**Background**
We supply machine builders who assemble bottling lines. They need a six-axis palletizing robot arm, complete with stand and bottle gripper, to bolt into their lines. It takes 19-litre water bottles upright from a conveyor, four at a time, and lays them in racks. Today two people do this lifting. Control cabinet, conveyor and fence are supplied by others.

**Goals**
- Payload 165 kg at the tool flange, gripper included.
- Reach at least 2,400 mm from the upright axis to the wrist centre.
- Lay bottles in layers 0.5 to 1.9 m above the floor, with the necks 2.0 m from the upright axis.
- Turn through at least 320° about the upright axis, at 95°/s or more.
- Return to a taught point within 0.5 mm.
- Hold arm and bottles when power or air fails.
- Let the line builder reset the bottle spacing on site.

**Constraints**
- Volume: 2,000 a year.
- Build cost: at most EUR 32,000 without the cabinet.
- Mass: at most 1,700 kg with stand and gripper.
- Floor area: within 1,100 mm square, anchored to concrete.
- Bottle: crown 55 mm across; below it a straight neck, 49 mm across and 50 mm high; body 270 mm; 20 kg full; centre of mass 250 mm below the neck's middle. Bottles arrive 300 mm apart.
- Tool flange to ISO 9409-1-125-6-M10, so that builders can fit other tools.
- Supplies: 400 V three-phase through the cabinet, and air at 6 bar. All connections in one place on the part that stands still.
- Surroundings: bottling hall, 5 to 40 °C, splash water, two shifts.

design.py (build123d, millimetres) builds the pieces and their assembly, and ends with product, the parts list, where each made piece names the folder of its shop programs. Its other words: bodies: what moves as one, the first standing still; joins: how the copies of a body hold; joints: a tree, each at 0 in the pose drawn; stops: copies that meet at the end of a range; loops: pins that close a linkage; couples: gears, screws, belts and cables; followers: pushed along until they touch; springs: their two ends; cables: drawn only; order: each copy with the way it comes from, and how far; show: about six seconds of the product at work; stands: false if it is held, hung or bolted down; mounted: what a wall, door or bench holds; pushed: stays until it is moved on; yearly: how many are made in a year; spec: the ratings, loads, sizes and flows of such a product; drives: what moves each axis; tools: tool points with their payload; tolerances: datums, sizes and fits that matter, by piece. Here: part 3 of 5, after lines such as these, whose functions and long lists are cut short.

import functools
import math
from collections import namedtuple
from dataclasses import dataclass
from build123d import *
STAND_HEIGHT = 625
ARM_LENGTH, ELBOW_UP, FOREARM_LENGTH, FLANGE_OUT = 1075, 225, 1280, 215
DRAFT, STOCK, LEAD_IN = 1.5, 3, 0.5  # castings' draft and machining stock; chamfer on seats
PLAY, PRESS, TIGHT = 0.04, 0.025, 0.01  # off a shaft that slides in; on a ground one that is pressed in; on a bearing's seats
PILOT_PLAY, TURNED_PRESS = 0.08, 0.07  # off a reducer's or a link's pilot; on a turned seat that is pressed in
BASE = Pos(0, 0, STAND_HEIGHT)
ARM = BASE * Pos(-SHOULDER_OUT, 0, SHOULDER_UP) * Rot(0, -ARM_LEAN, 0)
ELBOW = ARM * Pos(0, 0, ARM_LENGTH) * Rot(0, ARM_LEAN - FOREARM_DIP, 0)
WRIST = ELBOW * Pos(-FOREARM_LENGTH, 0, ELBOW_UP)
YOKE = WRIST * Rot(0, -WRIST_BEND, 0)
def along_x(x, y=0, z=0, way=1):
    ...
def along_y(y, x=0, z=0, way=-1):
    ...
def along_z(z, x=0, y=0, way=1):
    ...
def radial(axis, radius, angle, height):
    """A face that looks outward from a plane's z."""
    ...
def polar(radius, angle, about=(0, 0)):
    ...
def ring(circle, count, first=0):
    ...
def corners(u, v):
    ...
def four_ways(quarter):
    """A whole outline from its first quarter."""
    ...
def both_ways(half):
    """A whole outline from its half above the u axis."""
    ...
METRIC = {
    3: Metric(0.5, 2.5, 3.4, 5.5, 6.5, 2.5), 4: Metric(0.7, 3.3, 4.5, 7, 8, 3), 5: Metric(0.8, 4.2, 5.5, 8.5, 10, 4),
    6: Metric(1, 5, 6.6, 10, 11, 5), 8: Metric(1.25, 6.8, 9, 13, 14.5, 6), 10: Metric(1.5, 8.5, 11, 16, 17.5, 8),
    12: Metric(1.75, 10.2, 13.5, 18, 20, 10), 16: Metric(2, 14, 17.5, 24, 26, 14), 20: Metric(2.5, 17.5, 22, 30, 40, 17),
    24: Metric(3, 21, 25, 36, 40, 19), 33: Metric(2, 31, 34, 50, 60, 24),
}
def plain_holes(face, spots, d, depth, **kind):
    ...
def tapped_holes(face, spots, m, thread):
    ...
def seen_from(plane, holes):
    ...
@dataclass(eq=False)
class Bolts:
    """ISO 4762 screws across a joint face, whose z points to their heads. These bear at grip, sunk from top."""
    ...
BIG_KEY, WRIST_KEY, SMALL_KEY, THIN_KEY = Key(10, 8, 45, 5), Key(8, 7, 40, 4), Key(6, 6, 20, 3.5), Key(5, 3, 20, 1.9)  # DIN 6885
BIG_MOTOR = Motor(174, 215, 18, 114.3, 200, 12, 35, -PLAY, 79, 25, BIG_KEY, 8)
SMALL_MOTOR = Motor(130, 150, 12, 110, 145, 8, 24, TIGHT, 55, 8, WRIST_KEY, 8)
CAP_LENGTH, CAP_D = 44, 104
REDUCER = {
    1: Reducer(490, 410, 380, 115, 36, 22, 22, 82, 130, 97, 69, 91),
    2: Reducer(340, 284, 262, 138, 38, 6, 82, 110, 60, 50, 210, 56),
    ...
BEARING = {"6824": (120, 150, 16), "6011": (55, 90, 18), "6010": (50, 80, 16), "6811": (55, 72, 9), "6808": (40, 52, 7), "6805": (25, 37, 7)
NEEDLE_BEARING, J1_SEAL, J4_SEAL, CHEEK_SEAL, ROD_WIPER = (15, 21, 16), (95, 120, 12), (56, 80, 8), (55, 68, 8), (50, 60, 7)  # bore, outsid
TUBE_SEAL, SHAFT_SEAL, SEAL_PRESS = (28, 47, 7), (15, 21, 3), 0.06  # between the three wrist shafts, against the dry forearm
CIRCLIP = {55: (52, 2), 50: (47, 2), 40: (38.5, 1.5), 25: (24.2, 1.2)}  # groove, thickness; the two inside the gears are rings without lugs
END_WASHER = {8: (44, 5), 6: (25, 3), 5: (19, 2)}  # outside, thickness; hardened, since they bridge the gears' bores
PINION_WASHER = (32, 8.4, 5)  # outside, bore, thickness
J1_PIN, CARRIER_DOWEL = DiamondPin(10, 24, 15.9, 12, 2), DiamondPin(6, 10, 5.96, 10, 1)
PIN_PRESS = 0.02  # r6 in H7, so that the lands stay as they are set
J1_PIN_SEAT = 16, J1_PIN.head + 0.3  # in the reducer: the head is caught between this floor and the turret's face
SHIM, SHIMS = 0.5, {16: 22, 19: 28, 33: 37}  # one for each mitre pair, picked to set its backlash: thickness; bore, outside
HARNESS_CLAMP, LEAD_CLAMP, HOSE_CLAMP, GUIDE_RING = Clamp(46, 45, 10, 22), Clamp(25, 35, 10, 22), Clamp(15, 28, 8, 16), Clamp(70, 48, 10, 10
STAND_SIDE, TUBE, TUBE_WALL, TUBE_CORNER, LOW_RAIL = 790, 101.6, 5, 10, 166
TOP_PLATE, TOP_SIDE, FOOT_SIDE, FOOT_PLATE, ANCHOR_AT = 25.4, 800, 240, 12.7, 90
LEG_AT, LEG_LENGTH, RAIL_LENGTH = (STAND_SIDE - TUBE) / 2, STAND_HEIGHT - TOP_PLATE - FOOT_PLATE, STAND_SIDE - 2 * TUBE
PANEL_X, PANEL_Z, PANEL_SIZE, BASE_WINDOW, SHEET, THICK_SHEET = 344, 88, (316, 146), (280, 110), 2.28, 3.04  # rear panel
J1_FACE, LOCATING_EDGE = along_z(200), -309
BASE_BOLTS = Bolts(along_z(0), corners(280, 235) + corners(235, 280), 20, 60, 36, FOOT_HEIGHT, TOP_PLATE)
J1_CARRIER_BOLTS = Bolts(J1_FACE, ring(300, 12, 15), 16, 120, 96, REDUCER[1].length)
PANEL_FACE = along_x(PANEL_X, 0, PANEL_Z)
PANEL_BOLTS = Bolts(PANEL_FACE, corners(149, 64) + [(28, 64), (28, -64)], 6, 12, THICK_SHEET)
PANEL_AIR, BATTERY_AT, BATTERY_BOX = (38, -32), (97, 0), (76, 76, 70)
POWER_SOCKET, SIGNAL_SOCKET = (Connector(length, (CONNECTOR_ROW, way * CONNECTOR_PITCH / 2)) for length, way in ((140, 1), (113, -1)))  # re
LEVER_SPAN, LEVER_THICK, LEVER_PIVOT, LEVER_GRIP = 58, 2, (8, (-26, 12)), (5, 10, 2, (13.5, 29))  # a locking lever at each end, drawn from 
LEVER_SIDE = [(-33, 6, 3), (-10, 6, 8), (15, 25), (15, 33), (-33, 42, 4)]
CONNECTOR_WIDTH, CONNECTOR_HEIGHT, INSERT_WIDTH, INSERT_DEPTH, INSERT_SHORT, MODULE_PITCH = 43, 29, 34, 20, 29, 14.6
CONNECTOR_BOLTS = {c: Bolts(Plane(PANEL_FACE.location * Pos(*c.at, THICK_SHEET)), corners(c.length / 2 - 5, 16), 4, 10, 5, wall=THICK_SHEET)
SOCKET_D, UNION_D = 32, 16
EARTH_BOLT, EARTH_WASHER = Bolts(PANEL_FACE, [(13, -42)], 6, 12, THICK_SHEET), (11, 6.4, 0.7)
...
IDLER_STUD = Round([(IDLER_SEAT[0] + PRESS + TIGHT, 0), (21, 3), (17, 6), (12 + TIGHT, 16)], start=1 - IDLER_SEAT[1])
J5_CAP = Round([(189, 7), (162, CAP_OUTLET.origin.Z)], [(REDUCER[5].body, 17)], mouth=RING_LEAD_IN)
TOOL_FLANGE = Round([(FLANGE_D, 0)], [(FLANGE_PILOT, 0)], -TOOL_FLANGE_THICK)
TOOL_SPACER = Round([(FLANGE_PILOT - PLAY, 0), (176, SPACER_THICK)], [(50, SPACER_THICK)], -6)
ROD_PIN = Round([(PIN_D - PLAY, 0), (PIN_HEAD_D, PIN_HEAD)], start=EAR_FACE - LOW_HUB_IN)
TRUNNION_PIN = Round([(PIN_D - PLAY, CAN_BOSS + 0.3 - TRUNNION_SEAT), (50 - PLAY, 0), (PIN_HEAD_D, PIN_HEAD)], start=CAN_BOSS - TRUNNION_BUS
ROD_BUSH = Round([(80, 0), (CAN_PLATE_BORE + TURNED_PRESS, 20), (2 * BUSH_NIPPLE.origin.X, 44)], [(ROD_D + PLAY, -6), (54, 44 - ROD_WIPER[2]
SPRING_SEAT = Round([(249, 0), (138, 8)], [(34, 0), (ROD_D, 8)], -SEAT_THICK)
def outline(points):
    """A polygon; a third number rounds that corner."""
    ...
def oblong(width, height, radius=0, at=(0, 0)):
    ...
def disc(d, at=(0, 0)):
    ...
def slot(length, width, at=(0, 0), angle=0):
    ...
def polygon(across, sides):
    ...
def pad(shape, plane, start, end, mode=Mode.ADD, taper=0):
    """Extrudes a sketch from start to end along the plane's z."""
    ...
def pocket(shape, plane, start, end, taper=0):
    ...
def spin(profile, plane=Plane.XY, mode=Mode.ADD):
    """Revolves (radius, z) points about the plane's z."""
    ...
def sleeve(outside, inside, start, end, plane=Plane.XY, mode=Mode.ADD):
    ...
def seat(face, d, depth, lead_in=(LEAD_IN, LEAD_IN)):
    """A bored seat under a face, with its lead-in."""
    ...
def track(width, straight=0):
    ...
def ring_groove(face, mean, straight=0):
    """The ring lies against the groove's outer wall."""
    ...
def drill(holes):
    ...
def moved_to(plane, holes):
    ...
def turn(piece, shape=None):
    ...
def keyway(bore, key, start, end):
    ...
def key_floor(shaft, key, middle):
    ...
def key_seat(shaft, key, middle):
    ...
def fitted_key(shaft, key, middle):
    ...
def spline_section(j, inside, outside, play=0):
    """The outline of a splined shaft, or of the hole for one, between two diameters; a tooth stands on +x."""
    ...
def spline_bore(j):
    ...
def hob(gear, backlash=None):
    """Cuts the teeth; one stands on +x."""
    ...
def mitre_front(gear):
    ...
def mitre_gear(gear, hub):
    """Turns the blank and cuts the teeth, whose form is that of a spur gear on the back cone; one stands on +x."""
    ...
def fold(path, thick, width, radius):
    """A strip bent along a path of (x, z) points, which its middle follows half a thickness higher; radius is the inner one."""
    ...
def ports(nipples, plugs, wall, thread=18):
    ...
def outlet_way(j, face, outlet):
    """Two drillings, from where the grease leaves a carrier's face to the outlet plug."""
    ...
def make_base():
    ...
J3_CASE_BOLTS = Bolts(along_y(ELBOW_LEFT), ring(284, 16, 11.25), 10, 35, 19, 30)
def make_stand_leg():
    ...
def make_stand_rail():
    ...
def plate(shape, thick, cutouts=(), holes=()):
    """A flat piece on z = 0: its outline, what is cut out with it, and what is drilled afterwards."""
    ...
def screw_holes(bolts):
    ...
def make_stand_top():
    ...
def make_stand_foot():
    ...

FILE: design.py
# ================================================================ Covers, panels and brackets
def make_base_panel():
    standoffs = [disc(4.2, (BOARD_AT[0] + u, BOARD_AT[1] + v)) for u, v in BOARD_HOLES]
    inserts = [oblong(c.length - INSERT_SHORT + 1, INSERT_WIDTH + 1, 2, c.at) for c in CONNECTOR_BOLTS]
    fittings = [*inserts, disc(UNION_D + 0.5, PANEL_AIR), oblong(BATTERY_BOX[0] + 1, BATTERY_BOX[1] + 1, 4, BATTERY_AT)]
    return plate(oblong(*PANEL_SIZE, 6), THICK_SHEET, screw_holes(PANEL_BOLTS) + screw_holes(EARTH_BOLT) + standoffs + fittings, BASE_PANEL_HOLES)


BATTERY_BOLTS = Bolts(Plane(PANEL_FACE.location * Pos(*BATTERY_AT, THICK_SHEET)), corners(30, 45), 3, 8, 5, wall=THICK_SHEET)
BASE_PANEL_HOLES = seen_from(PANEL_FACE, [h for bolts in (BATTERY_BOLTS, *CONNECTOR_BOLTS.values()) for h in bolts.tapped()])


def make_backup_board():
    return plate(oblong(*BOARD_SIZE), BOARD_THICK, [disc(3.2, at) for at in BOARD_HOLES])


def make_tool_panel():
    fittings = [disc(SOCKET_D + 0.5, at) for at in TOOL_SOCKETS] + [disc(UNION_D + 0.5, at) for at in (*TOOL_AIR, TOOL_BUS)]
    return plate(oblong(*TOOL_PANEL_SIZE, 6), THICK_SHEET, screw_holes(TOOL_PANEL_BOLTS) + fittings)


def make_arm_cover():
    return plate(oblong(*ARM_COVER_SIZE, 6), SHEET, screw_holes(ARM_COVER_BOLTS))


def make_elbow_cover():
    return plate(oblong(*ELBOW_COVER_SIZE, 6), SHEET, screw_holes(ELBOW_COVER_BOLTS))


def make_bearing_keeper():
    return plate(oblong(*KEEPER_PLAN), THICK_SHEET, [disc(KEEPER_BORE), *screw_holes(KEEPER_BOLTS)])


J1_STOP_HOLES = seen_from(J1_STOP_BOLTS.face, J1_STOP_BOLTS.clear()) + plain_holes(along_z(STOP_THICK), J1_STOP_DOWELS, J1_STOP_DOWEL[0] + DOWEL_PLAY, STOP_THICK + 2, ream=True)


def make_j1_stop():
    return plate(outline(J1_STOP_PLAN), STOP_THICK, holes=J1_STOP_HOLES)


SWING_HOLES = plain_holes(along_z(SWING_THICK), SWING_PINS, SWING_PIN[0] - DOWEL_PRESS, SWING_THICK + 2, ream=True)


def make_swing_stop():
    return plate(outline(SWING_SIDE + [(-u, v, radius) for u, v, radius in SWING_SIDE[::-1]]), SWING_THICK, holes=SWING_HOLES)


J3_STOP_HOLES = J3_STOP_BOLTS.clear() + plain_holes(along_z(J3_STOP_THICK), [J3_DOWEL_AT], J3_STOP_DOWEL[0] + DOWEL_PLAY, J3_STOP_THICK + 2, ream=True)
J3_BUFFER_HOLES = [h for face in J3_BUFFER_FACES for h in tapped_holes(face, [(0, 0)], J3_BUFFER.m, J3_BUFFER.stud + 2)]


def make_j3_stop():
    return plate(outline(J3_STOP_PLAN), J3_STOP_THICK, holes=J3_STOP_HOLES + J3_BUFFER_HOLES)


def make_mark_plate():
    return plate(outline(MARK_PLATE), SHEET, screw_holes(MARK_BOLTS))


def make_rating_plate():
    return plate(oblong(*RATING_PLATE), RATING_PLATE_THICK)


def make_clamp_rubber():
    """Drawn about the harness's middle."""
    height = GROOVE_FLOOR - SLEEVE_Y + RUBBER_SQUEEZE
    return plate(oblong(RUBBER_WIDTH, height, 2, (0, height / 2 - RUBBER_SQUEEZE)), RUBBER_THICK, [disc(HARNESS_CLAMP.bore)])


SIDE_COVER_HOLES = tapped_holes(along_z(SIDE_COVER), SIDE_COVER_PLUGS, 10, 12)


def make_side_cover():
    return plate(Pos(-IDLER_X, 0) * outline(SIDE_PLAN), SIDE_COVER, screw_holes(SIDE_COVER_BOLTS), SIDE_COVER_HOLES)


def bracket(path, thick, width, bolts, radius=0):
    with BuildPart() as piece:
        fold(path, thick, width, radius or thick)
        for hole in screw_holes(bolts):
            pocket(hole, Plane.XY, -1, thick + 1)
    return piece.part


def make_cable_clamp():
    return bracket(CLAMP_PATH, SHEET, CLAMP_WIDTH, CLAMP_BOLTS[0])


def make_cable_guard():
    return bracket(GUARD_PATH, THICK_SHEET, GUARD_WIDTH, GUARD_BOLTS)


def make_harness_bracket():
    return bracket(BRACKET_PATH, THICK_SHEET, BRACKET_WIDTH, BRACKET_BOLTS)


def make_bottle_cradle():
    return bracket(CRADLE_PATH, CRADLE_THICK, CRADLE_WIDTH, CRADLE_BOLTS, CRADLE_BEND)


def make_cradle_pad():
    cores = [disc(d, (SADDLE_BACK + 5.5 + d / 2, way * y)) for d, y in SADDLE_CORES for way in (-1, 1)]
    return plate(oblong(SADDLE_DEPTH, CRADLE_WIDTH, 2, (SADDLE_BACK + SADDLE_DEPTH / 2, 0)), SADDLE_HEIGHT, [disc(BOTTLE_D, (BOTTLE_AT, 0)), *cores])


# ================================================================ Turned pieces
def turned(piece, holes=()):
    with BuildPart() as part:
        turn(piece)
        if holes:
            drill(holes)
    return part.part


def make_centre_pipe():
    return turned(CENTRE_PIPE)


def make_neck_spacer():
    return turned(NECK_SPACER)


def make_neck_sleeve():
    return turned(NECK_SLEEVE)


def make_mitre_spacer():
    return turned(MITRE_SPACER)


def grease_ways(cartridge):
    end = cartridge.outside[-1][1]
    return plain_holes(along_z(end), CARTRIDGE_WAYS, 4, end - CARTRIDGE_SEAT + 0.5)


LAY_CARTRIDGE_HOLES = grease_ways(LAY_CARTRIDGE) + seen_from(LAY_FACE.offset(GEAR_FLOOR), LAY_BOLTS.clear())
IDLER_STUD_END = along_z(IDLER_STUD.outside[-1][1])
IDLER_STUD_HOLES = tapped_holes(IDLER_STUD_END, [(0, 0)], 5, 12)


def make_bearing_cartridge():
    return turned(CARTRIDGE, grease_ways(CARTRIDGE))


def make_lay_cartridge():
    return turned(LAY_CARTRIDGE, LAY_CARTRIDGE_HOLES)


def make_idler_stud():
    return turned(IDLER_STUD, IDLER_STUD_HOLES)


J5_CAP_HOLES = seen_from(J5_CAP_BOLTS.face, J5_CAP_BOLTS.clear()) + tapped_holes(CAP_OUTLET, [(0, 0)], 10, 12)
TOOL_FLANGE_HOLES = FLANGE_BOLTS.clear() + TOOL_BOLTS.tapped() + plain_holes(along_z(0), [FLANGE_DOWEL], 10, TOOL_FLANGE_THICK + 2, ream=True)
TOOL_FLANGE_HOLES += plain_holes(along_z(0), [CARRIER_DOWEL_AT], CARRIER_DOWEL.d, TOOL_FLANGE_THICK + 2, ream=True)
TOOL_FLANGE_WAY = outlet_way(6, along_z(-TOOL_FLANGE_THICK, way=-1), FLANGE_OUTLET)
TOOL_SPACER_HOLES = plain_holes(along_z(SPACER_THICK), TOOL_BOLTS.spots, METRIC[10].clear, SPACER_THICK + 1) + plain_holes(along_z(SPACER_THICK), [FLANGE_DOWEL], 10.1, SPACER_THICK + 1)


def make_j5_cap():
    return turned(J5_CAP, J5_CAP_HOLES)


def make_tool_flange():
    return turned(TOOL_FLANGE, TOOL_FLANGE_HOLES + TOOL_FLANGE_WAY + MARKS["tool"])


def make_tool_spacer():
    return turned(TOOL_SPACER, TOOL_SPACER_HOLES)


# ================================================================ Balancer
def make_rod_pin():
    return turned(ROD_PIN, PIN_BOLTS.clear())


TRUNNION_PIN_HOLES = PIN_BOLTS.clear() + ports([along_z(PIN_HEAD)], [], PIN_HEAD - TRUNNION_PIN.start + 1, 12)


def make_trunnion_pin():
    return turned(TRUNNION_PIN, TRUNNION_PIN_HOLES)


ROD_BUSH_HOLES = tapped_holes(BUSH_NIPPLE, [(0, 0)], 10, 13)


def make_rod_bush():
    return turned(ROD_BUSH, ROD_BUSH_HOLES)


def make_spring_seat():
    return turned(SPRING_SEAT)


CAN_PLATE_HOLES = seen_from(CAN_BOLTS.face, CAN_BOLTS.clear())


def make_balancer_plate():
    with BuildPart() as piece:
        pad(outline(CAN_PLATE), Plane.XY, 0, PLATE)
        seat(along_z(0, way=-1), CAN_PLATE_BORE, PLATE)
        drill(CAN_PLATE_HOLES)
    return piece.part


ROD_HOLES = tapped_holes(along_z(0, way=-1), [(0, 0)], 33, 46) + tapped_holes(along_z(ROD_LENGTH), [(0, 0)], 24, 46)
EYE_HOLES = tapped_holes(along_x(-EYE_NECK, way=-1), [(0, 0)], 24, 32)
EYE_PORT = ports([EYE_NIPPLE], [], 19, 12)
EYE_PLAN = [(-EYE_NECK - 2, -28, 3), (EYE_R, -EYE_R - 6, EYE_R - 4), (EYE_R, EYE_R + 6, EYE_R - 4), (-EYE_NECK - 2, 28, 3)]


def make_balancer_rod():
    with BuildPart() as rod:
        pad(disc(ROD_D - 2 * PLAY), Plane.XY, 0, ROD_LENGTH)
        drill(ROD_HOLES)
    return rod.part


@functools.cache
def eye_skin():
    with BuildPart() as skin:
        for way in (-1, 1):
            pad(outline(EYE_PLAN), Plane.XY, 0, way * (EYE_THICK / 2 + 2), taper=DRAFT)
    return skin.part


def make_rod_eye():
    with BuildPart() as eye:
        add(eye_skin())
        pad(oblong(2 * EYE_NECK, 3 * EYE_R), Plane.XY, -EYE_THICK / 2, EYE_THICK / 2, Mode.INTERSECT)
        seat(along_z(EYE_THICK / 2), BUSH_D, EYE_THICK)
        drill(EYE_HOLES + EYE_PORT)
    return eye.part


def tube(outside, inside, length):
    with BuildPart() as piece:
        sleeve(outside, inside, 0, length)
    return piece.part


def make_outer_spring():
    return tube(OUTER_SPRING.outer, OUTER_SPRING.outer - 2 * OUTER_SPRING.wire, SPRING_LENGTH)


def make_inner_spring():
    return tube(INNER_SPRING.outer, INNER_SPRING.outer - 2 * INNER_SPRING.wire, SPRING_LENGTH)


# ================================================================ Gears and shafts
def keyed_bore(blank):
    """Diameter, start and end of a hub's narrowest bore, which has the keyway or the spline."""
    k = min(range(len(blank.inside)), key=lambda n: blank.inside[n][0])
    return blank.inside[k][0], blank.inside[k - 1][1] if k else blank.start, blank.inside[k][1]


def spur_gear(blank, teeth, key=None, holes=()):
    with BuildPart() as gear:
        turn(blank)
        hob(teeth)
        if key:
            bore, start, end = keyed_bore(blank)
            keyway(bore, key, start, end)
        if holes:
            drill(holes)
    return gear.part


def make_j1_pinion():
    return spur_gear(J1_PINION_BLANK, J1_PINION, J1_KEYWAY)


def make_j1_centre_gear():
    return spur_gear(J1_GEAR_BLANK, J1_GEAR, holes=J1_GEAR_BOLTS.clear())


def make_j4_pinion():
    return spur_gear(PINION_BLANK[4], J4_PINION, WRIST_KEY)


def make_j5_pinion():
    return spur_gear(PINION_BLANK[5], J5_PINION, WRIST_KEY)


def make_j6_pinion():
    return spur_gear(PINION_BLANK[6], J6_PINION, WRIST_KEY)


def make_j4_centre_gear():
    return spur_gear(GEAR_BLANK[4], J4_GEAR, THIN_KEY)


def make_j5_centre_gear():
    return spur_gear(GEAR_BLANK[5], J5_GEAR, THIN_KEY)


def make_j6_centre_gear():
    return spur_gear(GEAR_BLANK[6], J6_GEAR, THIN_KEY)


def make_idler_gear():
    return spur_gear(IDLER_BLANK, WRIST_SPUR)


WRIST_SPUR_HOLES = tapped_holes(along_z(SPUR_SPLINE.end), [(0, 0)], 5, 12)


def make_wrist_spur_gear():
    with BuildPart() as gear:
        turn(WRIST_SPUR_BLANK)
        hob(WRIST_SPUR)
        hob(SPUR_SPLINE, SPLINE_PLAY)
        drill(WRIST_SPUR_HOLES)
    return gear.part


def splined_mitre(gear, hub, j):
    with BuildPart() as mitre:
        mitre_gear(gear, hub)
        pocket(outline(spline_bore(j)), Plane.XY, *keyed_bore(hub)[1:])
    return mitre.part


def make_j5_mitre_shaft():
    return splined_mitre(LARGE_MITRE, J5_MITRE_SHAFT, 5)


def make_j5_mitre_wheel():
    bore, start, end = keyed_bore(J5_MITRE_WHEEL)
    with BuildPart() as mitre:
        mitre_gear(LARGE_MITRE, J5_MITRE_WHEEL)
        keyway(bore, SMALL_KEY, start, end)
    return mitre.part


def make_j6_mitre_gear():
    return splined_mitre(SMALL_MITRE, J6_MITRE, 6)


def shaft_spline(j):
    return Spur(SPLINE_MODULE, SPLINE_TEETH[j], SHAFT_LENGTH[j] - SPLINE_LENGTH, SHAFT_LENGTH[j])

def drive_shaft(j):
    shaft, teeth, size = DRIVE_SHAFT[j], shaft_spline(j), SPLINE[j]
    with BuildPart() as piece:
        sleeve(shaft.d, shaft.d - 2 * shaft.wall if shaft.wall else 0, 0, teeth.end)
        sleeve(shaft.d + 2, shaft.seat + PRESS, 0, SHAFT_SEAT, mode=Mode.SUBTRACT)
        key_seat(shaft.seat, THIN_KEY, SHAFT_SEAT / 2)
        for d, start, end in NEEDLE_SEATS[j]:
            sleeve(*((d, 0) if shaft.wall else (shaft.d + 2, d)), start, end, mode=Mode.SUBTRACT)
        if j == 5:
            sleeve(shaft.d + 2, *SEAL_LAND, mode=Mode.SUBTRACT)
        spin([(size.tip / 2, teeth.start), (size.tip / 2, teeth.end - SPLINE_NOSE), (size.relief / 2, teeth.end), (shaft.d, teeth.end), (shaft.d, teeth.start)], mode=Mode.SUBTRACT)
        revolve(Plane.XZ * slot(HOB_RUN_OUT + 2 * RELIEF_R, 2 * RELIEF_R, (size.relief / 2 + RELIEF_R, teeth.start - HOB_RUN_OUT / 2), 90), Axis.Z, mode=Mode.SUBTRACT)
        hob(teeth, SPLINE_PLAY)
    return piece.part


def make_j4_drive_tube():
    return drive_shaft(4)


def make_j5_drive_tube():
    return drive_shaft(5)


def make_j6_drive_shaft():
    return drive_shaft(6)


# ================================================================ Gripper
ADAPTER_HOLES = seen_from(along_z(SPACER_THICK), TOOL_BOLTS.clear()[:6] + plain_holes(along_z(TOOL_BOLTS.grip), TOOL_BOLTS.spots, METRIC[10].clear, 6)
                          + plain_holes(ADAPTER_BOLTS.face.offset(ADAPTER_THICK), ADAPTER_BOLTS.spots, METRIC[8].clear, ADAPTER_THICK + 1) + plain_holes(along_z(BEAM_TOP), [FLANGE_DOWEL], 10.1, ADAPTER_THICK + 1))


def make_adapter_plate():
    return plate(oblong(*ADAPTER_SIZE, 6), ADAPTER_THICK, holes=ADAPTER_HOLES)


def beam_section():
    """Outline and hollows of the slotted 90 x 180 profile."""
    w, h = BEAM_WIDTH / 2, BEAM_HEIGHT / 2
    notch = [(-u, v) for u, v in SLOT] + SLOT[::-1]
    quarter = [(w - v, SIDE_SLOTS[1] + u) for u, v in notch] + [(w, h - 2), (w - 2, h)] + [(x - u, h - v) for x in SLOTS[:1:-1] for u, v in notch]
    cell = four_ways([(20.5, 13), (13, 20), (13, 28), (9, 33), (9, 41)])
    end_cell = [(70, 13), (77, 9), (86, 9), (86, -9), (77, -9), (70, -13)]
    return four_ways(quarter), [[(x + u, v) for u, v in cell] for x in (-BEAM_GRID, 0, BEAM_GRID)] + [[(way * u, v) for u, v in end_cell] for way in (-1, 1)]


BEAM_HOLES = moved_to(along_z(0, way=-1), END_BOLTS.tapped())


def make_gripper_beam():
    shape, hollows = beam_section()
    return plate(outline(shape), BEAM_LENGTH, [outline(h) for h in hollows], BEAM_HOLES)


def make_beam_end_plate():
    return plate(oblong(BEAM_WIDTH, BEAM_HEIGHT, 3), END_PLATE, screw_holes(END_BOLTS))


def finger_plan():
    with BuildSketch(mode=Mode.PRIVATE) as plan:
        add(outline(FINGER_PLAN))
        add(disc(BOTTLE_NECK, (BOTTLE_AT, -OVERTRAVEL)), mode=Mode.SUBTRACT)
    return plan.face()


def make_gripper_finger():
    with BuildPart() as finger:
        pad(finger_plan(), Plane.XY, -FINGER_THICK / 2, FINGER_THICK / 2)
        drill(FINGER_BOLTS.clear())
    return finger.part


# ================================================================ Bought parts
@functools.cache
def make_screw(m, length):
    size = METRIC[m]
    with BuildPart() as screw:
        spin([(0, -length), (m / 2, -length), (m / 2, 0), (size.head / 2, 0), (size.head / 2, m), (0, m)])
        pocket(polygon(size.key, 6), Plane.XY, 0.45 * m, m)
    return screw.part


@functools.cache
def make_hex_bolt(m, length, flats, head):
    with BuildPart() as bolt:
        pad(disc(m), Plane.XY, -length, 0)
        pad(polygon(flats, 6), Plane.XY, 0, head)
    return bolt.part


@functools.cache
def make_ring(outside, inside, length):
    return tube(outside, inside, length)


@functools.cache
def make_bearing(number, outer):
    bore, outside, width = BEARING[number]
    split = bore + (outside - bore) * 0.32
    with BuildPart() as race:
        if outer:
            sleeve(outside, split + 0.1, 0, width)
            sleeve(split + 3.1, 0, width / 3 - 0.03, 2 * width / 3 + 0.03, mode=Mode.SUBTRACT)
        else:
            sleeve(split, bore, 0, width)
            sleeve(split + 3, bore, width / 3, 2 * width / 3)
    return race.part


def make_diamond_pin(p):
    """The head stands on z = 0, with its lands along x."""
    r, shank_r = p.head_d / 2, (p.d + PIN_PRESS) / 2
    with BuildPart() as pin:
        spin([(0, 0), (r, 0), (r, p.head - 4 * LEAD_IN), (r - 2 * LEAD_IN, p.head), (0, p.head)])
        pad(outline(both_ways([(r, p.land / 2), (0, 0.7 * r), (-r, p.land / 2)])), Plane.XY, 0, p.head, Mode.INTERSECT)
        spin([(0, -p.shank), (shank_r - LEAD_IN, -p.shank), (shank_r, LEAD_IN - p.shank), (shank_r, 0), (0, 0)])
    return pin.part


def make_circlip(shaft):
    groove, thick = CIRCLIP[shaft]
    return plate(disc(shaft * 1.09), thick, [disc(groove), oblong(shaft, 3, at=(shaft / 2, 0))])


def make_shim(bore, key=None):
    with BuildPart() as shim:
        sleeve(SHIMS[bore] - 0.1, bore + 0.1, 0, SHIM)
        if key:
            keyway(bore, key, 0, SHIM)
    return shim.part


def make_seal(size):
    return make_ring(size[1], size[0] + PLAY, size[2])


def make_needle_bearing():
    return make_ring(NEEDLE_BEARING[1], NEEDLE_BEARING[0] + PLAY, NEEDLE_BEARING[2])


def make_pipe_liner():
    return turned(PIPE_LINER)


def make_eye_bush():
    with BuildPart() as bush:
        sleeve(BUSH_D, PIN_D, -EYE_THICK / 2, EYE_THICK / 2)
        sleeve(PIN_D + 2, 0, -4, 4, mode=Mode.SUBTRACT)
        drill(plain_holes(EYE_NIPPLE, [(0, 0)], 6, EYE_R / 2))
    return bush.part


def make_end_washer(m):
    return make_ring(END_WASHER[m][0], m + 0.4, END_WASHER[m][1])


@functools.cache
def make_thin_key():
    return plate(slot(THIN_KEY.length, THIN_KEY.width), THIN_KEY.height)


def ring_size(mean, straight=0):
    """Bore and cord of the stock ring: JIS B 2401 G series up to G145, metric 3 mm cord beyond."""
    size = 5 * math.floor((mean + 2 * straight / math.pi - 2.5) / 5)
    return (size - 0.6, 3.1) if size <= 145 else (size, 3)


@functools.cache
def make_o_ring(mean, straight=0):
    cord = ring_size(mean, straight)[1]
    with BuildPart() as o_ring:
        if straight:
            sweep(along_x(0, mean / 2) * disc(cord), track(mean, straight).outer_wire())
        else:
            Torus(mean / 2, cord / 2)
    return o_ring.part


def make_way_ring():
    with BuildPart() as o_ring:
        Torus(sum(WAY_RING) / 2, WAY_RING[1] / 2)
    return o_ring.part


BRAKE_LENGTH, SOCKET_BACK, MOTOR_PLUG, ENCODER_PLUG = 34, 34, 20, 16


@functools.cache
def make_motor(m):
    with BuildPart() as stator:
        pad(oblong(m.side, m.side, 12), Plane.XY, 0, m.flange)
        half, corner = m.side / 2 - 1, (m.circle - METRIC[m.m].head - 3) / math.sqrt(2)
        pad(outline(four_ways([(half, corner - half), (corner - half, half)])), Plane.XY, m.flange, m.length)
        pad(disc(m.spigot - PLAY), Plane.XY, -5, 0)
        room = 0.3 * m.side + 0.6
        spin([(0, -5), (m.shaft / 2 + 3.05, -5), (m.shaft / 2 + 3.05, 22), (room, 22), (room, m.length - 12), (10.05, m.length - 12), (10.05, m.length), (0, m.length)], mode=Mode.SUBTRACT)
        ring_groove(along_z(0, way=-1), MOTOR_RING[m])
        pocket(disc(MOTOR_PLUG), motor_socket(m), 0, -10)
        drill(plain_holes(along_z(m.flange), ring(m.circle, 4, 45), METRIC[m.m].clear, m.flange))
    return stator.part


def motor_socket(m):
    return Plane(Rot(0, 0, 45) * along_x((m.circle - METRIC[m.m].head - 3) / 2, 0, m.length - SOCKET_BACK).location)


def encoder_socket():
    return Plane(Rot(0, 0, 45) * along_x(CAP_D / 2, 0, CAP_LENGTH / 2 - 2).location)


def shaft_end_hole(m):
    return tapped_holes(along_z(m.shaft_length), [(0, 0)], m.end_screw, 18)


@functools.cache
def make_rotor(m):
    """z runs out of the motor's flange."""
    iron, back = 0.3 * m.side, BRAKE_LENGTH + 13 - m.length
    with BuildPart() as rotor:
        spin([(0, -m.length - 20), (10, -m.length - 20), (10, back), (iron, back), (iron, -22.2), (m.shaft / 2 + 3, -22.2), (m.shaft / 2 + 3, m.seat),
              ((m.shaft + m.fit) / 2, m.seat), ((m.shaft + m.fit) / 2, m.shaft_length), (0, m.shaft_length)])
        fitted_key(m.shaft, m.key, (m.seat + m.shaft_length) / 2)
        drill(shaft_end_hole(m))
    return rotor.part


def make_brake(m):
    return make_ring(0.6 * m.side + 1.2, 21, BRAKE_LENGTH)


@functools.cache
def make_encoder():
    with BuildPart() as cap:
        pad(polygon(CAP_D, 8), Plane.XY, 0, CAP_LENGTH)
        fillet(cap.edges().group_by(Axis.Z)[-1], 8)
        pocket(disc(22), Plane.XY, 0, 22)
        pocket(disc(ENCODER_PLUG), encoder_socket(), 0, -10)
    return cap.part


PLUG_OUT = (30, 0, 17)


@functools.cache
def make_angle_plug(d):
    with BuildPart() as plug:
        spin([(0, -9), (d / 2, -9), (d / 2, 0), (0.75 * d, 0), (0.75 * d, 30, 4), (0, 30)])
        pad(disc(0.9 * d), along_x(0, 0, PLUG_OUT[2]), 0, PLUG_OUT[0])
    return plug.part


def make_connector(c):
    bolts, insert = CONNECTOR_BOLTS[c], oblong(c.length - INSERT_SHORT, INSERT_WIDTH, 2)
    with BuildPart() as socket:
        pad(oblong(c.length, CONNECTOR_WIDTH, 3), Plane.XY, 0, bolts.grip)
        pad(oblong(c.length - 20, CONNECTOR_WIDTH, 5), Plane.XY, 0, CONNECTOR_HEIGHT)
        pad(insert, Plane.XY, -INSERT_DEPTH, 0)
        for angle in (0, 180):
            side = Plane(Rot(0, 0, angle) * along_y(0, c.length / 2 - 10).location)
            for bar in (disc(*LEVER_PIVOT), oblong(*LEVER_GRIP)):
                pad(bar, side, -LEVER_SPAN / 2, LEVER_SPAN / 2)
            for way in (-1, 1):
                pad(outline(LEVER_SIDE), side, way * LEVER_SPAN / 2, way * (LEVER_SPAN / 2 - LEVER_THICK))
        pocket(insert, Plane.XY, CONNECTOR_HEIGHT - 12, CONNECTOR_HEIGHT)
        drill(seen_from(bolts.face, bolts.clear()))
    return socket.part


SOCKET_LENGTH, UNION_LENGTH = 26, 20


@functools.cache
def make_bulkhead(d, length, bore, air=False):
    """A panel socket or air union, threaded behind its collar."""
    with BuildPart() as fitting:
        pad(disc(d), Plane.XY, -length / 2 - 4, length)
        pad(polygon(d + 6, 6), Plane.XY, 0, 5)
        pocket(disc(bore), Plane.XY, -length if air else 10, length)
    return fitting.part


@functools.cache
def make_lock_nut(d):
    return plate(polygon(d + 6, 6), 5, [disc(d)])


def make_socket_cap():
    with BuildPart() as cap:
        grip = (SOCKET_D - SEAL_PRESS) / 2
        spin([(0, 0), (grip, 0), (grip, -12), (SOCKET_D / 2 + 2, -12), (SOCKET_D / 2 + 2, 3, 2), (0, 3)])
    return cap.part


def make_earth_nut():
    return plate(polygon(10, 6), 5.2, [disc(EARTH_BOLT.m)])


def make_standoff():
    return tube(4.2, 3, STANDOFF)


def make_outlet_plug():
    with BuildPart() as plug:
        pad(disc(10), Plane.XY, -8, 0)
        pocket(polygon(5, 6), Plane.XY, -4, 0)
    return plug.part


def make_battery_box():
    with BuildPart() as box:
        pad(oblong(*BATTERY_BOX[:2], 4), Plane.XY, -BATTERY_BOX[2], 12)
        pad(oblong(BATTERY_BOX[0] + 8, BATTERY_BOX[1] + 26, 4), Plane.XY, 0, BATTERY_BOLTS.grip)
        drill(seen_from(BATTERY_BOLTS.face, BATTERY_BOLTS.clear()))
    return box.part


@functools.cache
def make_grease_nipple():
    with BuildPart() as nipple:
        spin([(1, -8), (5, -8), (5, 4), (2.4, 8), (3.3, 11), (2, 14), (1, 14)])
        pad(polygon(12, 6), Plane.XY, 0, 4)
    return nipple.part


def make_vent_grommet():
    r = CAN_VENT / 2
    with BuildPart() as grommet:
        spin([(2, -11), (r + 5, -11), (r + 5, -7), (r, -7), (r, 3.3), (r + 2, 3.3), (r - 1, 9), (r - 5, 9), (r - 5, -8), (2, -8)])
    return grommet.part


def clamp_post(c):
    spin([(0, -1.5 * c.m), (c.m / 2, -1.5 * c.m), (c.m / 2, 0), (0.8 * c.m, 0), (0.8 * c.m, c.up - c.bore / 2 - 2), (0, c.up - c.bore / 2 - 2)])


def make_pipe_clamp(c):
    with BuildPart() as clamp:
        clamp_post(c)
        sleeve(c.bore + 10, c.bore, -c.width / 2, c.width / 2, along_x(0, 0, c.up))
    return clamp.part


def make_guide_ring():
    with BuildPart() as guide:
        clamp_post(GUIDE_RING)
        with Locations(along_x(0, 0, GUIDE_RING.up)):
            Torus((GUIDE_RING.bore + GUIDE_RING.width) / 2, GUIDE_RING.width / 2)
    return guide.part


def make_bumper():
    with BuildPart() as bumper:
        spin([(0, -15), (5, -15), (5, 0), (BUMPER_D / 2, 0), (BUMPER_D / 2, BUMPER_HEIGHT, 4), (0, BUMPER_HEIGHT)])
    return bumper.part


def make_buffer(b):
    with BuildPart() as buffer:
        spin([(0, -b.stud), (b.m / 2, -b.stud), (b.m / 2, 0), (b.d / 2, 0), (b.d / 2, b.length, 2), (0, b.length)])
        pocket(disc(b.d - 2 * b.wall), Plane.XY, b.wall, b.length - b.wall)
        pocket(polygon(METRIC[b.m].key, 6), Plane.XY, b.length / 2, b.length)
    return buffer.part


CASE_FACE = {1: J1_FACE, 2: J2_CASE_FACE, 3: J3_CASE_FACE, 4: J4_CASE_FACE, 5: J5_FACE, 6: J6_FACE}
CARRIER_FACE = {1: J1_FACE, 2: J2_CARRIER_FACE, 3: J3_CARRIER_FACE, 4: J4_CARRIER_FACE, 5: J5_FACE, 6: along_z(-TOOL_FLANGE_THICK, way=-1)}
J5_WAY_HOLES = plain_holes(J5_FACE.offset(REDUCER[5].length + 2), J5_WAYS, 8, REDUCER[5].length + 2 + PILOT_DEPTH)
CASE_HOLES = {1: J1_CASE_BOLTS.tapped() + plain_holes(along_z(TURRET_FOOT), [J1_PIN_AT], *J1_PIN_SEAT, flat=True), 2: J2_CASE_BOLTS.clear(), 3: J3_CASE_BOLTS.clear(), 4: J4_CASE_BOLTS.clear(),
              5: J5_CASE_BOLTS.clear() + J5_CAP_BOLTS.tapped() + J5_WAY_HOLES, 6: J6_CASE_BOLTS.clear()}
CARRIER_HOLES = {1: J1_CARRIER_BOLTS.clear(), 2: J2_OUTER_BOLTS.tapped() + J2_INNER_BOLTS.tapped(), 3: J3_OUTER_BOLTS.tapped() + J3_INNER_BOLTS.tapped(),
                 4: WRIST_BOLTS.tapped(), 5: J5_CARRIER_BOLTS.tapped() + J5_WAY_HOLES,
                 6: FLANGE_BOLTS.tapped() + plain_holes(FLANGE_BOLTS.face, [CARRIER_DOWEL_AT], CARRIER_DOWEL.d, CARRIER_DOWEL.shank + 1)}
J5_STUB_END, J6_STUB_END = mitre_front(LARGE_MITRE) + 1 - J5_Y, LAY_X - mitre_front(SMALL_MITRE) - 1 - J6_X
INPUT_HOLES = {1: moved_to(along_z(J1_GEAR_Z - J1_FACE.origin.Z), J1_GEAR_BOLTS.tapped()), 5: tapped_holes(along_z(J5_STUB_END, way=-1), [(0, 0)], 6, 18),
               6: tapped_holes(along_z(J6_STUB_END), [(0, 0)], 5, 12)}


def main_bearing(r):
    """Outside, bore and width of a reducer's two angular-contact bearings, and where they stand."""
    width = round(r.carrier / 20)
    return (r.carrier + 4, r.carrier + 4 - 2 * width, width), (r.nose, r.length - 5 - width)


def make_reducer_case(j):
    r = REDUCER[j]
    (outside, _, width), (front, rear) = main_bearing(r)
    with BuildPart() as case:
        sleeve(r.body - PILOT_PLAY, outside, r.case_from, r.length)
        sleeve(r.outside, outside, r.flange_from, r.flange_to)
        sleeve(outside, outside - width, front + width, rear)
        if j == 5:
            spin([(r.bore / 2, r.length + 0.2), (outside / 2, r.length + 0.2), (outside / 2, r.length), (r.body / 2 - 1, r.length), (r.body / 2 - 1, r.length + 1.8), (r.bore / 2, r.length + 1.8)])
        sleeve(r.body, r.body - 2 * GROOVE_DEPTH, r.flange_to + 2, r.flange_to + 6.5, mode=Mode.SUBTRACT)
        drill(seen_from(CASE_FACE[j], CASE_HOLES[j]))
    return case.part


def make_reducer_carrier(j):
    r = REDUCER[j]
    (_, bore, width), (front, rear) = main_bearing(r)
    with BuildPart() as carrier:
        sleeve(r.carrier - PILOT_PLAY, r.mouth, 0, r.length)
        sleeve(r.carrier, bore - 0.1, front - 0.05, rear + width + 0.05, mode=Mode.SUBTRACT)
        sleeve(r.bore, 0, r.nose, r.length, mode=Mode.SUBTRACT)
        sleeve(r.bore + 6.2, 0, r.nose - 0.05, r.nose + 4.05, mode=Mode.SUBTRACT)
        if j == 4:
            seat(along_z(0, way=-1), HUB_PILOT, PILOT_DEPTH + PLAY)
        elif j > 4:
            sleeve(HUB_PILOT - PLAY, r.mouth if j == 5 else 0, -PILOT_DEPTH, 0)
        if j == 5:
            sleeve(68, 48, r.length - 3, r.length, mode=Mode.SUBTRACT)
        for mean in (FACE_RINGS[name] for name, _ in CARRIER_RINGS[j]):
            ring_groove(along_z(0, way=-1), mean)
        if way := CARRIER_WAYS.get(j):
            middle = (front + width + rear) / 2
            for radius, angle, end in ((way.inlet, way.angle + 180, r.length), (way.outlet, way.angle, 0)):
                pocket(disc(way.d, polar(radius, angle)), Plane.XY, end, middle)
                pocket(disc(way.d + 1), radial(Plane.XY, 0, angle, middle), radius - way.d / 2 - 1, bore / 2 + 1)
        if j == 6:
            pocket(disc(WAY_RING[0] + 2 * WAY_RING[1] + 0.2, polar(way.outlet, way.angle)), Plane.XY, 0, 0.8 * WAY_RING[1])
        drill(seen_from(CARRIER_FACE[j], CARRIER_HOLES[j]))
    return carrier.part


def make_reducer_input(j):
    r = REDUCER[j]
    gear_face = J1_GEAR_Z - J1_FACE.origin.Z
    end = {1: gear_face, 2: J2_MOTOR_FACE.origin.Y - J2_Y - BIG_MOTOR.seat, 3: J3_MOTOR_Y - J3_Y - BIG_MOTOR.seat, 4: J4_WALL_X + J4_WALL + 8 - J4_X, 5: r.length + 1.5, 6: LAY_X + GEAR_FLOOR - SHIM - J6_X}[j]
    with BuildPart() as shaft:
        sleeve(r.bore - 0.1, 0, r.nose, end)
        sleeve(r.bore + 6, 0, r.nose, r.nose + 4)
        if j == 1:
            sleeve(186, 0, r.length + 1, end)
            sleeve(J1_GEAR_BLANK.inside[0][0] - PLAY, 0, end, end + 3)
            sleeve(100, 0, 0, end + 3, mode=Mode.SUBTRACT)
        elif j in (2, 3):
            sleeve(BIG_MOTOR.shaft, 0, end - 58, end, mode=Mode.SUBTRACT)
            keyway(BIG_MOTOR.shaft, BIG_KEY, end - 58, end)
        elif j == 4:
            pocket(outline(spline_bore(4)), Plane.XY, 0, end)
            seat(along_z(r.nose, way=-1), TUBE_SEAL[1] - SEAL_PRESS, TUBE_SEAL[2])
            spin([(r.bore / 2, end - 6), (r.bore / 2, end), (r.bore / 2 - 2, end)], mode=Mode.SUBTRACT)
        elif j == 5:
            shoulder = J5_MITRE_WHEEL.outside[-1][1] + SHIM - J5_Y
            sleeve(28, 0, shoulder, r.nose)
            sleeve(19 - PLAY, 0, J5_STUB_END, shoulder)
            fitted_key(19, SMALL_KEY, (J5_STUB_END + shoulder) / 2)
        else:
            sleeve(MITRE_PILOT - PLAY / 2, 0, end, end + PILOT_LENGTH)
            pad(outline(spline_section(6, SPLINE[6].minor - 0.2, SPLINE[6].tip, SPLINE_PLAY)), Plane.XY, end + PILOT_LENGTH, J6_STUB_END)
        if j in INPUT_HOLES:
            drill(INPUT_HOLES[j])
    return shaft.part


def make_main_bearing(j):
    return make_ring(*main_bearing(REDUCER[j])[0])


def make_lip_seal(j):
    return make_ring(REDUCER[j].carrier + 4, REDUCER[j].carrier - PILOT_PLAY + PLAY, 7)


@functools.cache
def make_slot_nut():
    with BuildPart() as nut:
        pad(outline([(-9.5, 0), (9.5, 0), (9.5, 4.5), (6, 8), (-6, 8), (-9.5, 4.5)]), along_y(0), -10, 10)
        pocket(disc(8), Plane.XY, 0, 8)
    return nut.part


JAW_WAY, JAW_NECK = (20, 30, (14, FINGER_Z)), (14, 20, (29, FINGER_Z))


@functools.cache
def make_gripper_body():
    with BuildPart() as body:
        pad(oblong(*GRIPPER_SIZE[:2], 3, (GRIPPER_BACK + GRIPPER_SIZE[0] / 2, 0)), Plane.XY, 0, GRIPPER_SIZE[2])
        for width, height, at in (JAW_WAY, JAW_NECK):
            pocket(oblong(width + 0.1, height + 0.1, at=at), along_y(0), -GRIPPER_SIZE[1] / 2 + 3, GRIPPER_SIZE[1] / 2 - 3)
        drill(GRIPPER_BOLTS.clear())
    return body.part


@functools.cache
def make_gripper_jaw():
    """Drawn about the fingers' middle plane."""
    reach = GRIPPER_SIZE[1] / 2 - 3 - JAW_STROKE
    with BuildPart() as jaw:
        for width, height, at in (JAW_WAY, JAW_NECK):
            pad(oblong(width, height, at=(at[0], 0)), along_y(0), -reach, -0.5)
        pad(outline([(36, 10), (46, 10), (74, 36), (74, JAW_SIDE), (36, JAW_SIDE)]), Plane.XY, -15, 15)
        drill(FINGER_BOLTS.tapped())
    return jaw.part


def make_valve_block():
    with BuildPart() as block:
        pad(oblong(VALVE_SIZE[0], VALVE_SIZE[1] + 6, 3), Plane.XY, 0, VALVE_BOLTS.grip)
        for k in range(4):
            pad(oblong(34, VALVE_SIZE[1], 2, (37 * (k - 1.5), 0)), Plane.XY, 0, VALVE_SIZE[2])
        drill(seen_from(VALVE_BOLTS.face, VALVE_BOLTS.clear()))
    return block.part


# ================================================================ Where the gears stand
def meshed(driver, driver_gear, axis, gear):
    """Turns a gear on its axis until its teeth fit the driver's; gives its place, and its turns for one of the driver."""
    a, b = Plane(driver), Plane(axis)
    radius = driver_gear.module * driver_gear.teeth / 2
    if isinstance(gear, Mitre):
        contact = a.origin + (a.z_dir + b.z_dir) * radius
    else:
        across = b.origin - a.origin
        contact = a.origin + (across - a.z_dir * across.dot(a.z_dir)).normalized() * radius
    sense = math.copysign(1, a.z_dir.cross(contact - a.origin).dot(b.z_dir.cross(contact - b.origin)))
    at_a, at_b = (math.degrees(math.atan2(p.Y, p.X)) for p in (a.to_local_coords(contact), b.to_local_coords(contact)))
    ratio = sense * driver_gear.teeth / gear.teeth
    return axis * Rot(0, 0, at_b - 180 / gear.teeth - ratio * at_a), ratio


FLIP = Rot(180, 0, 0)
CASE_LINK = {1: BASE, 2: BASE, 3: ELBOW, 4: ELBOW, 5: YOKE, 6: YOKE}
CARRIER_LINK = {1: BASE, 2: ARM, 3: ARM, 4: WRIST, 5: WRIST, 6: TOOL}
CASE_AT = {j: CASE_LINK[j] * CASE_FACE[j].location for j in REDUCER}
CARRIER_AT = {j: CARRIER_LINK[j] * CARRIER_FACE[j].location for j in REDUCER}
SOCKET_TURN = {1: 90, 2: 0, 3: 270, 4: 180, 5: 270, 6: 270}
MOTOR_AT = {j: (BASE if j < 3 else ELBOW) * MOTOR_FACE[j].location * Rot(0, 0, SOCKET_TURN[j]) for j in MOTOR}
ENCODER_AT = {j: MOTOR_AT[j] * Pos(0, 0, MOTOR[j].length) for j in MOTOR}
PLUG_TURN = {1: 0, 2: 0, 3: 180, 4: 50, 5: 130, 6: 45}
PLUG_AT = [place * Rot(0, 0, PLUG_TURN[j]) for j in MOTOR for place in (MOTOR_AT[j] * motor_socket(MOTOR[j]).location, ENCODER_AT[j] * encoder_socket().location)]
J1_GEAR_AT = BASE * Pos(0, 0, J1_GEAR_Z)
GEAR_AT = {j: ELBOW * along_x(x, 0, ELBOW_UP, -1).location for j, x in CENTRE_GEAR_X.items()}
SHAFT_AT = {j: ELBOW * along_x(s.rear, 0, ELBOW_UP, -1).location for j, s in DRIVE_SHAFT.items()}
ROTOR_AT, ROTOR_RATIO = {j: MOTOR_AT[j] * FLIP for j in MOTOR}, {}
for j, wheel_at, wheel, pinion in ((1, J1_GEAR_AT, J1_GEAR, J1_PINION), (4, GEAR_AT[4], J4_GEAR, J4_PINION), (5, GEAR_AT[5], J5_GEAR, J5_PINION), (6, GEAR_AT[6], J6_GEAR, J6_PINION)):
    ROTOR_AT[j], ROTOR_RATIO[j] = meshed(wheel_at, wheel, ROTOR_AT[j], pinion)
PINION_AT = {j: ROTOR_AT[j] * Pos(0, 0, MOTOR[j].seat) for j in (1, 4, 5, 6)}
NECK_AT = WRIST * along_x(0).location
J5_WHEEL_AT, J5_WHEEL_RATIO = meshed(NECK_AT, LARGE_MITRE, WRIST * along_y(0, way=1).location, LARGE_MITRE)
CROSS_AT, CROSS_RATIO = meshed(NECK_AT, SMALL_MITRE, WRIST * along_y(0).location, SMALL_MITRE)
SPUR_ON_MITRE = Pos(0, 0, WRIST_SPUR_BLANK.outside[1][1] - GEAR_FLOOR) * FLIP

IDLER_AT, IDLER_RATIO = meshed(CROSS_AT * SPUR_ON_MITRE, WRIST_SPUR, YOKE * along_y(0, IDLER_X).location * SPUR_ON_MITRE, WRIST_SPUR)
LAY_SPUR_AT, LAY_RATIO = meshed(IDLER_AT, WRIST_SPUR, YOKE * along_y(0, LAY_X).location * SPUR_ON_MITRE, WRIST_SPUR)
LAY_AT = LAY_SPUR_AT * SPUR_ON_MITRE.inverse()
J6_WHEEL_AT, J6_WHEEL_RATIO = meshed(LAY_AT, SMALL_MITRE, YOKE * along_x(LAY_X, way=-1).location, SMALL_MITRE)
INPUT_AT = {1: CASE_AT[1], 2: CASE_AT[2] * Rot(0, 0, SOCKET_TURN[2]), 3: CASE_AT[3] * Rot(0, 0, SOCKET_TURN[3]), 4: CASE_AT[4], 5: J5_WHEEL_AT * Pos(0, 0, J5_Y), 6: J6_WHEEL_AT * Pos(0, 0, LAY_X - J6_X) * FLIP}

# ================================================================ Where the screws stand
STATION_AT = [TOOL * Pos(0, y, BEAM_UNDER) for y in STATIONS]
JAW_AT = [station * Pos(0, 0, FINGER_Z) * Rot(angle, 0, 0) for station in STATION_AT for angle in (0, 180)]
EYE_AT = BALANCER * Pos(0, 0, ROD_REACH) * Plane((0, 0, 0), x_dir=(0, 0, 1), z_dir=(0, 1, 0)).location
KEEPER_AT = [ELBOW * face.location for face in KEEPER_FACES]
J3_STOP_AT = [ELBOW * face.location for face in J3_STOP_FACES]
END_SCREW = {m: Bolts(along_z(0), [(0, 0)], m, length, END_WASHER[m][1]) for m, length in ((8, 20), (6, 16), (5, 12))}
PINION_SCREW = Bolts(along_z(0), [(0, 0)], SMALL_MOTOR.end_screw, 20, PINION_WASHER[2])
SMALL_FRONT = Pos(0, 0, mitre_front(SMALL_MITRE)) * FLIP
# name: body, frame, pattern
SCREWS = {
    "J1 carrier": ("base", BASE, J1_CARRIER_BOLTS), "base panel": ("base", BASE, PANEL_BOLTS), "board": ("base", BASE, BOARD_BOLTS), "battery": ("base", BASE, BATTERY_BOLTS),
    "earth": ("base", BASE, EARTH_BOLT), "J1 gear": ("J1 input", J1_GEAR_AT, J1_GEAR_BOLTS), "J1 case": ("turret", BASE, J1_CASE_BOLTS), "J1 stop": ("turret", BASE, J1_STOP_BOLTS),
    "J2 case": ("turret", BASE, J2_CASE_BOLTS), "guard": ("turret", BASE, GUARD_BOLTS), "mark": ("turret", BASE, MARK_BOLTS),
    "power socket": ("base", BASE, CONNECTOR_BOLTS[POWER_SOCKET]), "signal socket": ("base", BASE, CONNECTOR_BOLTS[SIGNAL_SOCKET]),
    **{name: ("base", BASE, bolts) for name, bolts in BOND_BOLTS.items()},
    **{f"trunnion {k + 1}": ("turret", BASE * face.location, PIN_BOLTS) for k, face in enumerate(TRUNNION_FACES)},
    **{f"J{j} motor": ("turret", BASE, bolts) if j < 3 else ("elbow", ELBOW, bolts) for j, bolts in MOTOR_BOLTS.items()},
    **{f"J{j} pinion": (f"J{j} rotor", at * Pos(0, 0, keyed_bore(PINION_BLANK.get(j, J1_PINION_BLANK))[2]), END_SCREW[8] if j == 1 else PINION_SCREW) for j, at in PINION_AT.items()},
    "J2 outer": ("arm", ARM, J2_OUTER_BOLTS), "J2 inner": ("arm", ARM, J2_INNER_BOLTS), "J3 outer": ("arm", ARM, J3_OUTER_BOLTS), "J3 inner": ("arm", ARM, J3_INNER_BOLTS),
    "arm cover": ("arm", ARM, ARM_COVER_BOLTS), "low clamp": ("arm", ARM, CLAMP_BOLTS[0]), "top clamp": ("arm", ARM, CLAMP_BOLTS[1]),
    "arm earth": ("arm", ARM, ARM_EARTH_BOLT), "spare": ("arm", ARM, SPARE_BOLTS), "rod pin": ("arm", ARM * ROD_PIN_FACE.location, PIN_BOLTS), "can": ("can", BALANCER, CAN_BOLTS),
    "J3 case": ("elbow", ELBOW, J3_CASE_BOLTS), "forearm": ("elbow", ELBOW, FOREARM_BOLTS), "J4 case": ("elbow", ELBOW, J4_CASE_BOLTS),
    "tool panel": ("elbow", ELBOW, TOOL_PANEL_BOLTS), "elbow cover": ("elbow", ELBOW, ELBOW_COVER_BOLTS), "bracket": ("elbow", ELBOW, BRACKET_BOLTS),
    **{f"keeper {k + 1}": ("elbow", at, KEEPER_BOLTS) for k, at in enumerate(KEEPER_AT)},
    **{f"J3 stop {k + 1}": ("elbow", at, J3_STOP_BOLTS) for k, at in enumerate(J3_STOP_AT)},
    "wrist": ("wrist", WRIST, WRIST_BOLTS), "J5 carrier": ("wrist", WRIST, J5_CARRIER_BOLTS),
    "J5 case": ("yoke", YOKE, J5_CASE_BOLTS), "J5 cap": ("yoke", YOKE, J5_CAP_BOLTS), "J6 case": ("yoke", YOKE, J6_CASE_BOLTS),
    "side cover": ("yoke", YOKE, SIDE_COVER_BOLTS), "lay cartridge": ("yoke", YOKE, LAY_BOLTS), "idler": ("yoke", YOKE * IDLER_FACE.location * IDLER_STUD_END.location, END_SCREW[5]),
    "J5 wheel": ("J5 input", J5_WHEEL_AT * Pos(0, 0, mitre_front(LARGE_MITRE)) * FLIP, END_SCREW[6]),
    "cross": ("cross shaft", CROSS_AT * SMALL_FRONT, END_SCREW[5]), "lay": ("lay shaft", LAY_AT * SMALL_FRONT, END_SCREW[5]), "J6 wheel": ("J6 input", J6_WHEEL_AT * SMALL_FRONT, END_SCREW[5]),
    "flange": ("tool", TOOL, FLANGE_BOLTS), "tool": ("tool", TOOL, TOOL_BOLTS), "adapter": ("tool", TOOL, ADAPTER_BOLTS), "valves": ("tool", TOOL, VALVE_BOLTS),
    "end plate": ("tool", TOOL * BEAM_END.location, END_BOLTS),
    **{f"gripper {k + 1}": ("tool", at, GRIPPER_BOLTS) for k, at in enumerate(STATION_AT)},
    **{f"cradle {k + 1}": ("tool", at, CRADLE_BOLTS) for k, at in enumerate(STATION_AT)},
    **{f"finger {k + 1}": (f"jaw {k + 1}", at, FINGER_BOLTS) for k, at in enumerate(JAW_AT)},
}


def screws(m, length):
    return [frame * place * make_screw(m, length) for _, frame, bolts in SCREWS.values() if (bolts.m, bolts.length) == (m, length) for place in bolts.places()]


def screw_names(*patterns):
    count, names = {}, []
    for pattern, (_, _, bolts) in SCREWS.items():
        piece = f"Screw M{bolts.m}x{bolts.length}"
        for _ in bolts.spots:
            count[piece] = count.get(piece, 0) + 1
            names += [f"{piece}-{count[piece]}"] * (pattern in patterns)
    return names


def at_each(piece, places):
    return [place * piece for place in places]


BEARINGS_AT = {
    "6824": [BASE * Pos(0, 0, J1_BEARING_Z)],
    "6011": [GEAR_AT[4] * Pos(0, 0, GEAR_BLANK[4].outside[1][1])],
    "6808": [GEAR_AT[4]],
    "6010": [NECK_AT * Pos(0, 0, x) for x in NECK_BEARINGS],
    "6811": [CROSS_AT * Pos(0, 0, -GEAR_FLOOR - BEARING["6811"][2])],
    "6201": [IDLER_AT * Pos(0, 0, 2)],
    "6205": [J6_WHEEL_AT * Pos(0, 0, CARTRIDGE_NOSE)],
    "6805": [GEAR_AT[5]] + [at * Pos(0, 0, z) for at in (NECK_AT, CROSS_AT, LAY_AT) for z in (CARTRIDGE_NOSE, -GEAR_FLOOR - BEARING["6805"][2])] + [GEAR_AT[6] * Pos(0, 0, GEAR_BLANK[6].start)],
}
KEY_AT = [SHAFT_AT[j] * key_floor(s.seat, THIN_KEY, SHAFT_SEAT / 2).location for j, s in DRIVE_SHAFT.items()]
NEEDLE_AT = [SHAFT_AT[5] * Pos(0, 0, z) for z in (NEEDLE_DEPTH - NEEDLE_BEARING[2], SHAFT_LENGTH[5] - NEEDLE_DEPTH)]
HOSE_CLAMP_AT, GUIDE_AT, LEAD_CLAMP_AT = [ELBOW * HOSE_SEAT.location, TOOL * BEAM_SEAT.location], ELBOW * GUIDE_SEAT.location, BASE * LEAD_SEAT.location
SLOT_NUT_PATTERNS = ["adapter", "valves", *(f"{what} {k + 1}" for what in ("gripper", "cradle") for k in range(4))]
SLOT_NUT_AT = [SCREWS[p][1] * place * FLIP * Rot(0, 0, 90 * (p == "valves")) for p in SLOT_NUT_PATTERNS for place in SCREWS[p][2].places(-SLOT_LIP)]
SLOT_NUT_AT.append(HOSE_CLAMP_AT[1] * Pos(0, 0, -SLOT_LIP) * FLIP * Rot(0, 0, 90))
PANEL_AT, TOOL_PANEL_AT = BASE * PANEL_FACE.location, ELBOW * TOOL_PANEL_FACE.location
CONNECTOR_AT = [BASE * bolts.face.location for bolts in CONNECTOR_BOLTS.values()]
SOCKET_AT = [TOOL_PANEL_AT * Pos(*at, THICK_SHEET) for at in TOOL_SOCKETS]
UNION_AT = [PANEL_AT * Pos(*PANEL_AIR, THICK_SHEET)] + [TOOL_PANEL_AT * Pos(*at, THICK_SHEET) for at in TOOL_AIR]
BUS_AT = TOOL_PANEL_AT * Pos(*TOOL_BUS, THICK_SHEET)
IN_GROOVE = Pos(0, 0, GROOVE_DEPTH / 2)
BEHIND_PANEL = Pos(0, 0, -THICK_SHEET - 5)
SIDE_COVER_AT = YOKE * SIDE_COVER_BOLTS.face.location
NIPPLE_AT = [BASE * f.location for f in (*TURRET_NIPPLES, SHOULDER_NIPPLE)] + [ELBOW * f.location for f in ELBOW_NIPPLES] + [SIDE_COVER_AT * Pos(*SIDE_COVER_PLUGS[0], SIDE_COVER)]
NIPPLE_AT += [BASE * face.offset(PIN_HEAD).location for face in TRUNNION_FACES]
NIPPLE_AT += [ELBOW * FOREARM_NIPPLE.location, BALANCER * Pos(0, 0, CAN_MOUTH) * BUSH_NIPPLE.location, EYE_AT * EYE_NIPPLE.location]
OUTLET_AT = [SIDE_COVER_AT * Pos(*at, SIDE_COVER) for at in SIDE_COVER_PLUGS[1:]] + [ARM * face.location for face in ARM_OUTLETS]
OUTLET_AT += [YOKE * J5_CAP_BOLTS.face.location * CAP_OUTLET.location, TOOL * FLANGE_OUTLET.location, WRIST * WRIST_OUTLET.location, BASE * BASE_OUTLET.location]
SEAL_BOLT_AT = [BASE * f.location for f in (*TURRET_PLUGS, SHOULDER_PLUG)] + [ELBOW * f.location for f in ELBOW_PLUGS]
HARNESS_AT = [frame * face.location for frame, face in zip((BASE, BASE, ELBOW), HARNESS_SEATS)]
RUBBER_AT = [ARM * Pos(0, SLEEVE_Y, z - RUBBER_THICK / 2) * Rot(0, 0, angle) for angle in (0, 180) for z in CLAMP_HEIGHTS]
LINER_AT = [CARRIER_AT[1] * Pos(0, 0, CENTRE_PIPE.start), CARRIER_AT[1] * Pos(0, 0, CENTRE_PIPE.outside[-1][1]) * FLIP]
SWING_AT = BASE * along_x(SWING_X, SWING_TRAVEL / 2, SWING_FLOOR).location
J1_BUFFER_AT, J3_BUFFER_AT = [BASE * face.location for face in J1_BUFFER_FACES], [at * face.location for at, face in zip(J3_STOP_AT, J3_BUFFER_FACES)]
QUARTERS = [Rot(0, 0, angle) for angle in range(0, 360, 90)]

if __name__ == "__main__":
    assembly = Compound(children=[
        BASE * Pos(0, 0, -TOP_PLATE) * make_stand_top(),  # Stand top-1
        *at_each(make_stand_leg(), [q * Pos(-LEG_AT, LEG_AT, FOOT_PLATE) for q in QUARTERS]),  # Stand leg
        *at_each(make_stand_rail(), [q * Pos(LEG_AT, RAIL_LENGTH / 2, z) * Rot(90, 0, -90) for z in (LOW_RAIL, STAND_HEIGHT - TOP_PLATE - TUBE / 2) for q in QUARTERS]),  # Stand rail
        *at_each(make_stand_foot(), [q * Pos(-LEG_AT, LEG_AT) for q in QUARTERS]),  # Stand foot
        BASE * make_base(),  # Base-1
        *at_each(make_hex_bolt(20, 60, 30, 12.5), [BASE * place for place in BASE_BOLTS.places()]),  # Bolt M20x60
        PANEL_AT * make_base_panel(),  # Base panel-1
        BASE * BATTERY_BOLTS.face.location * make_battery_box(),  # Battery box-1
        BASE * BOARD_FACE.location * make_backup_board(),  # Backup board-1
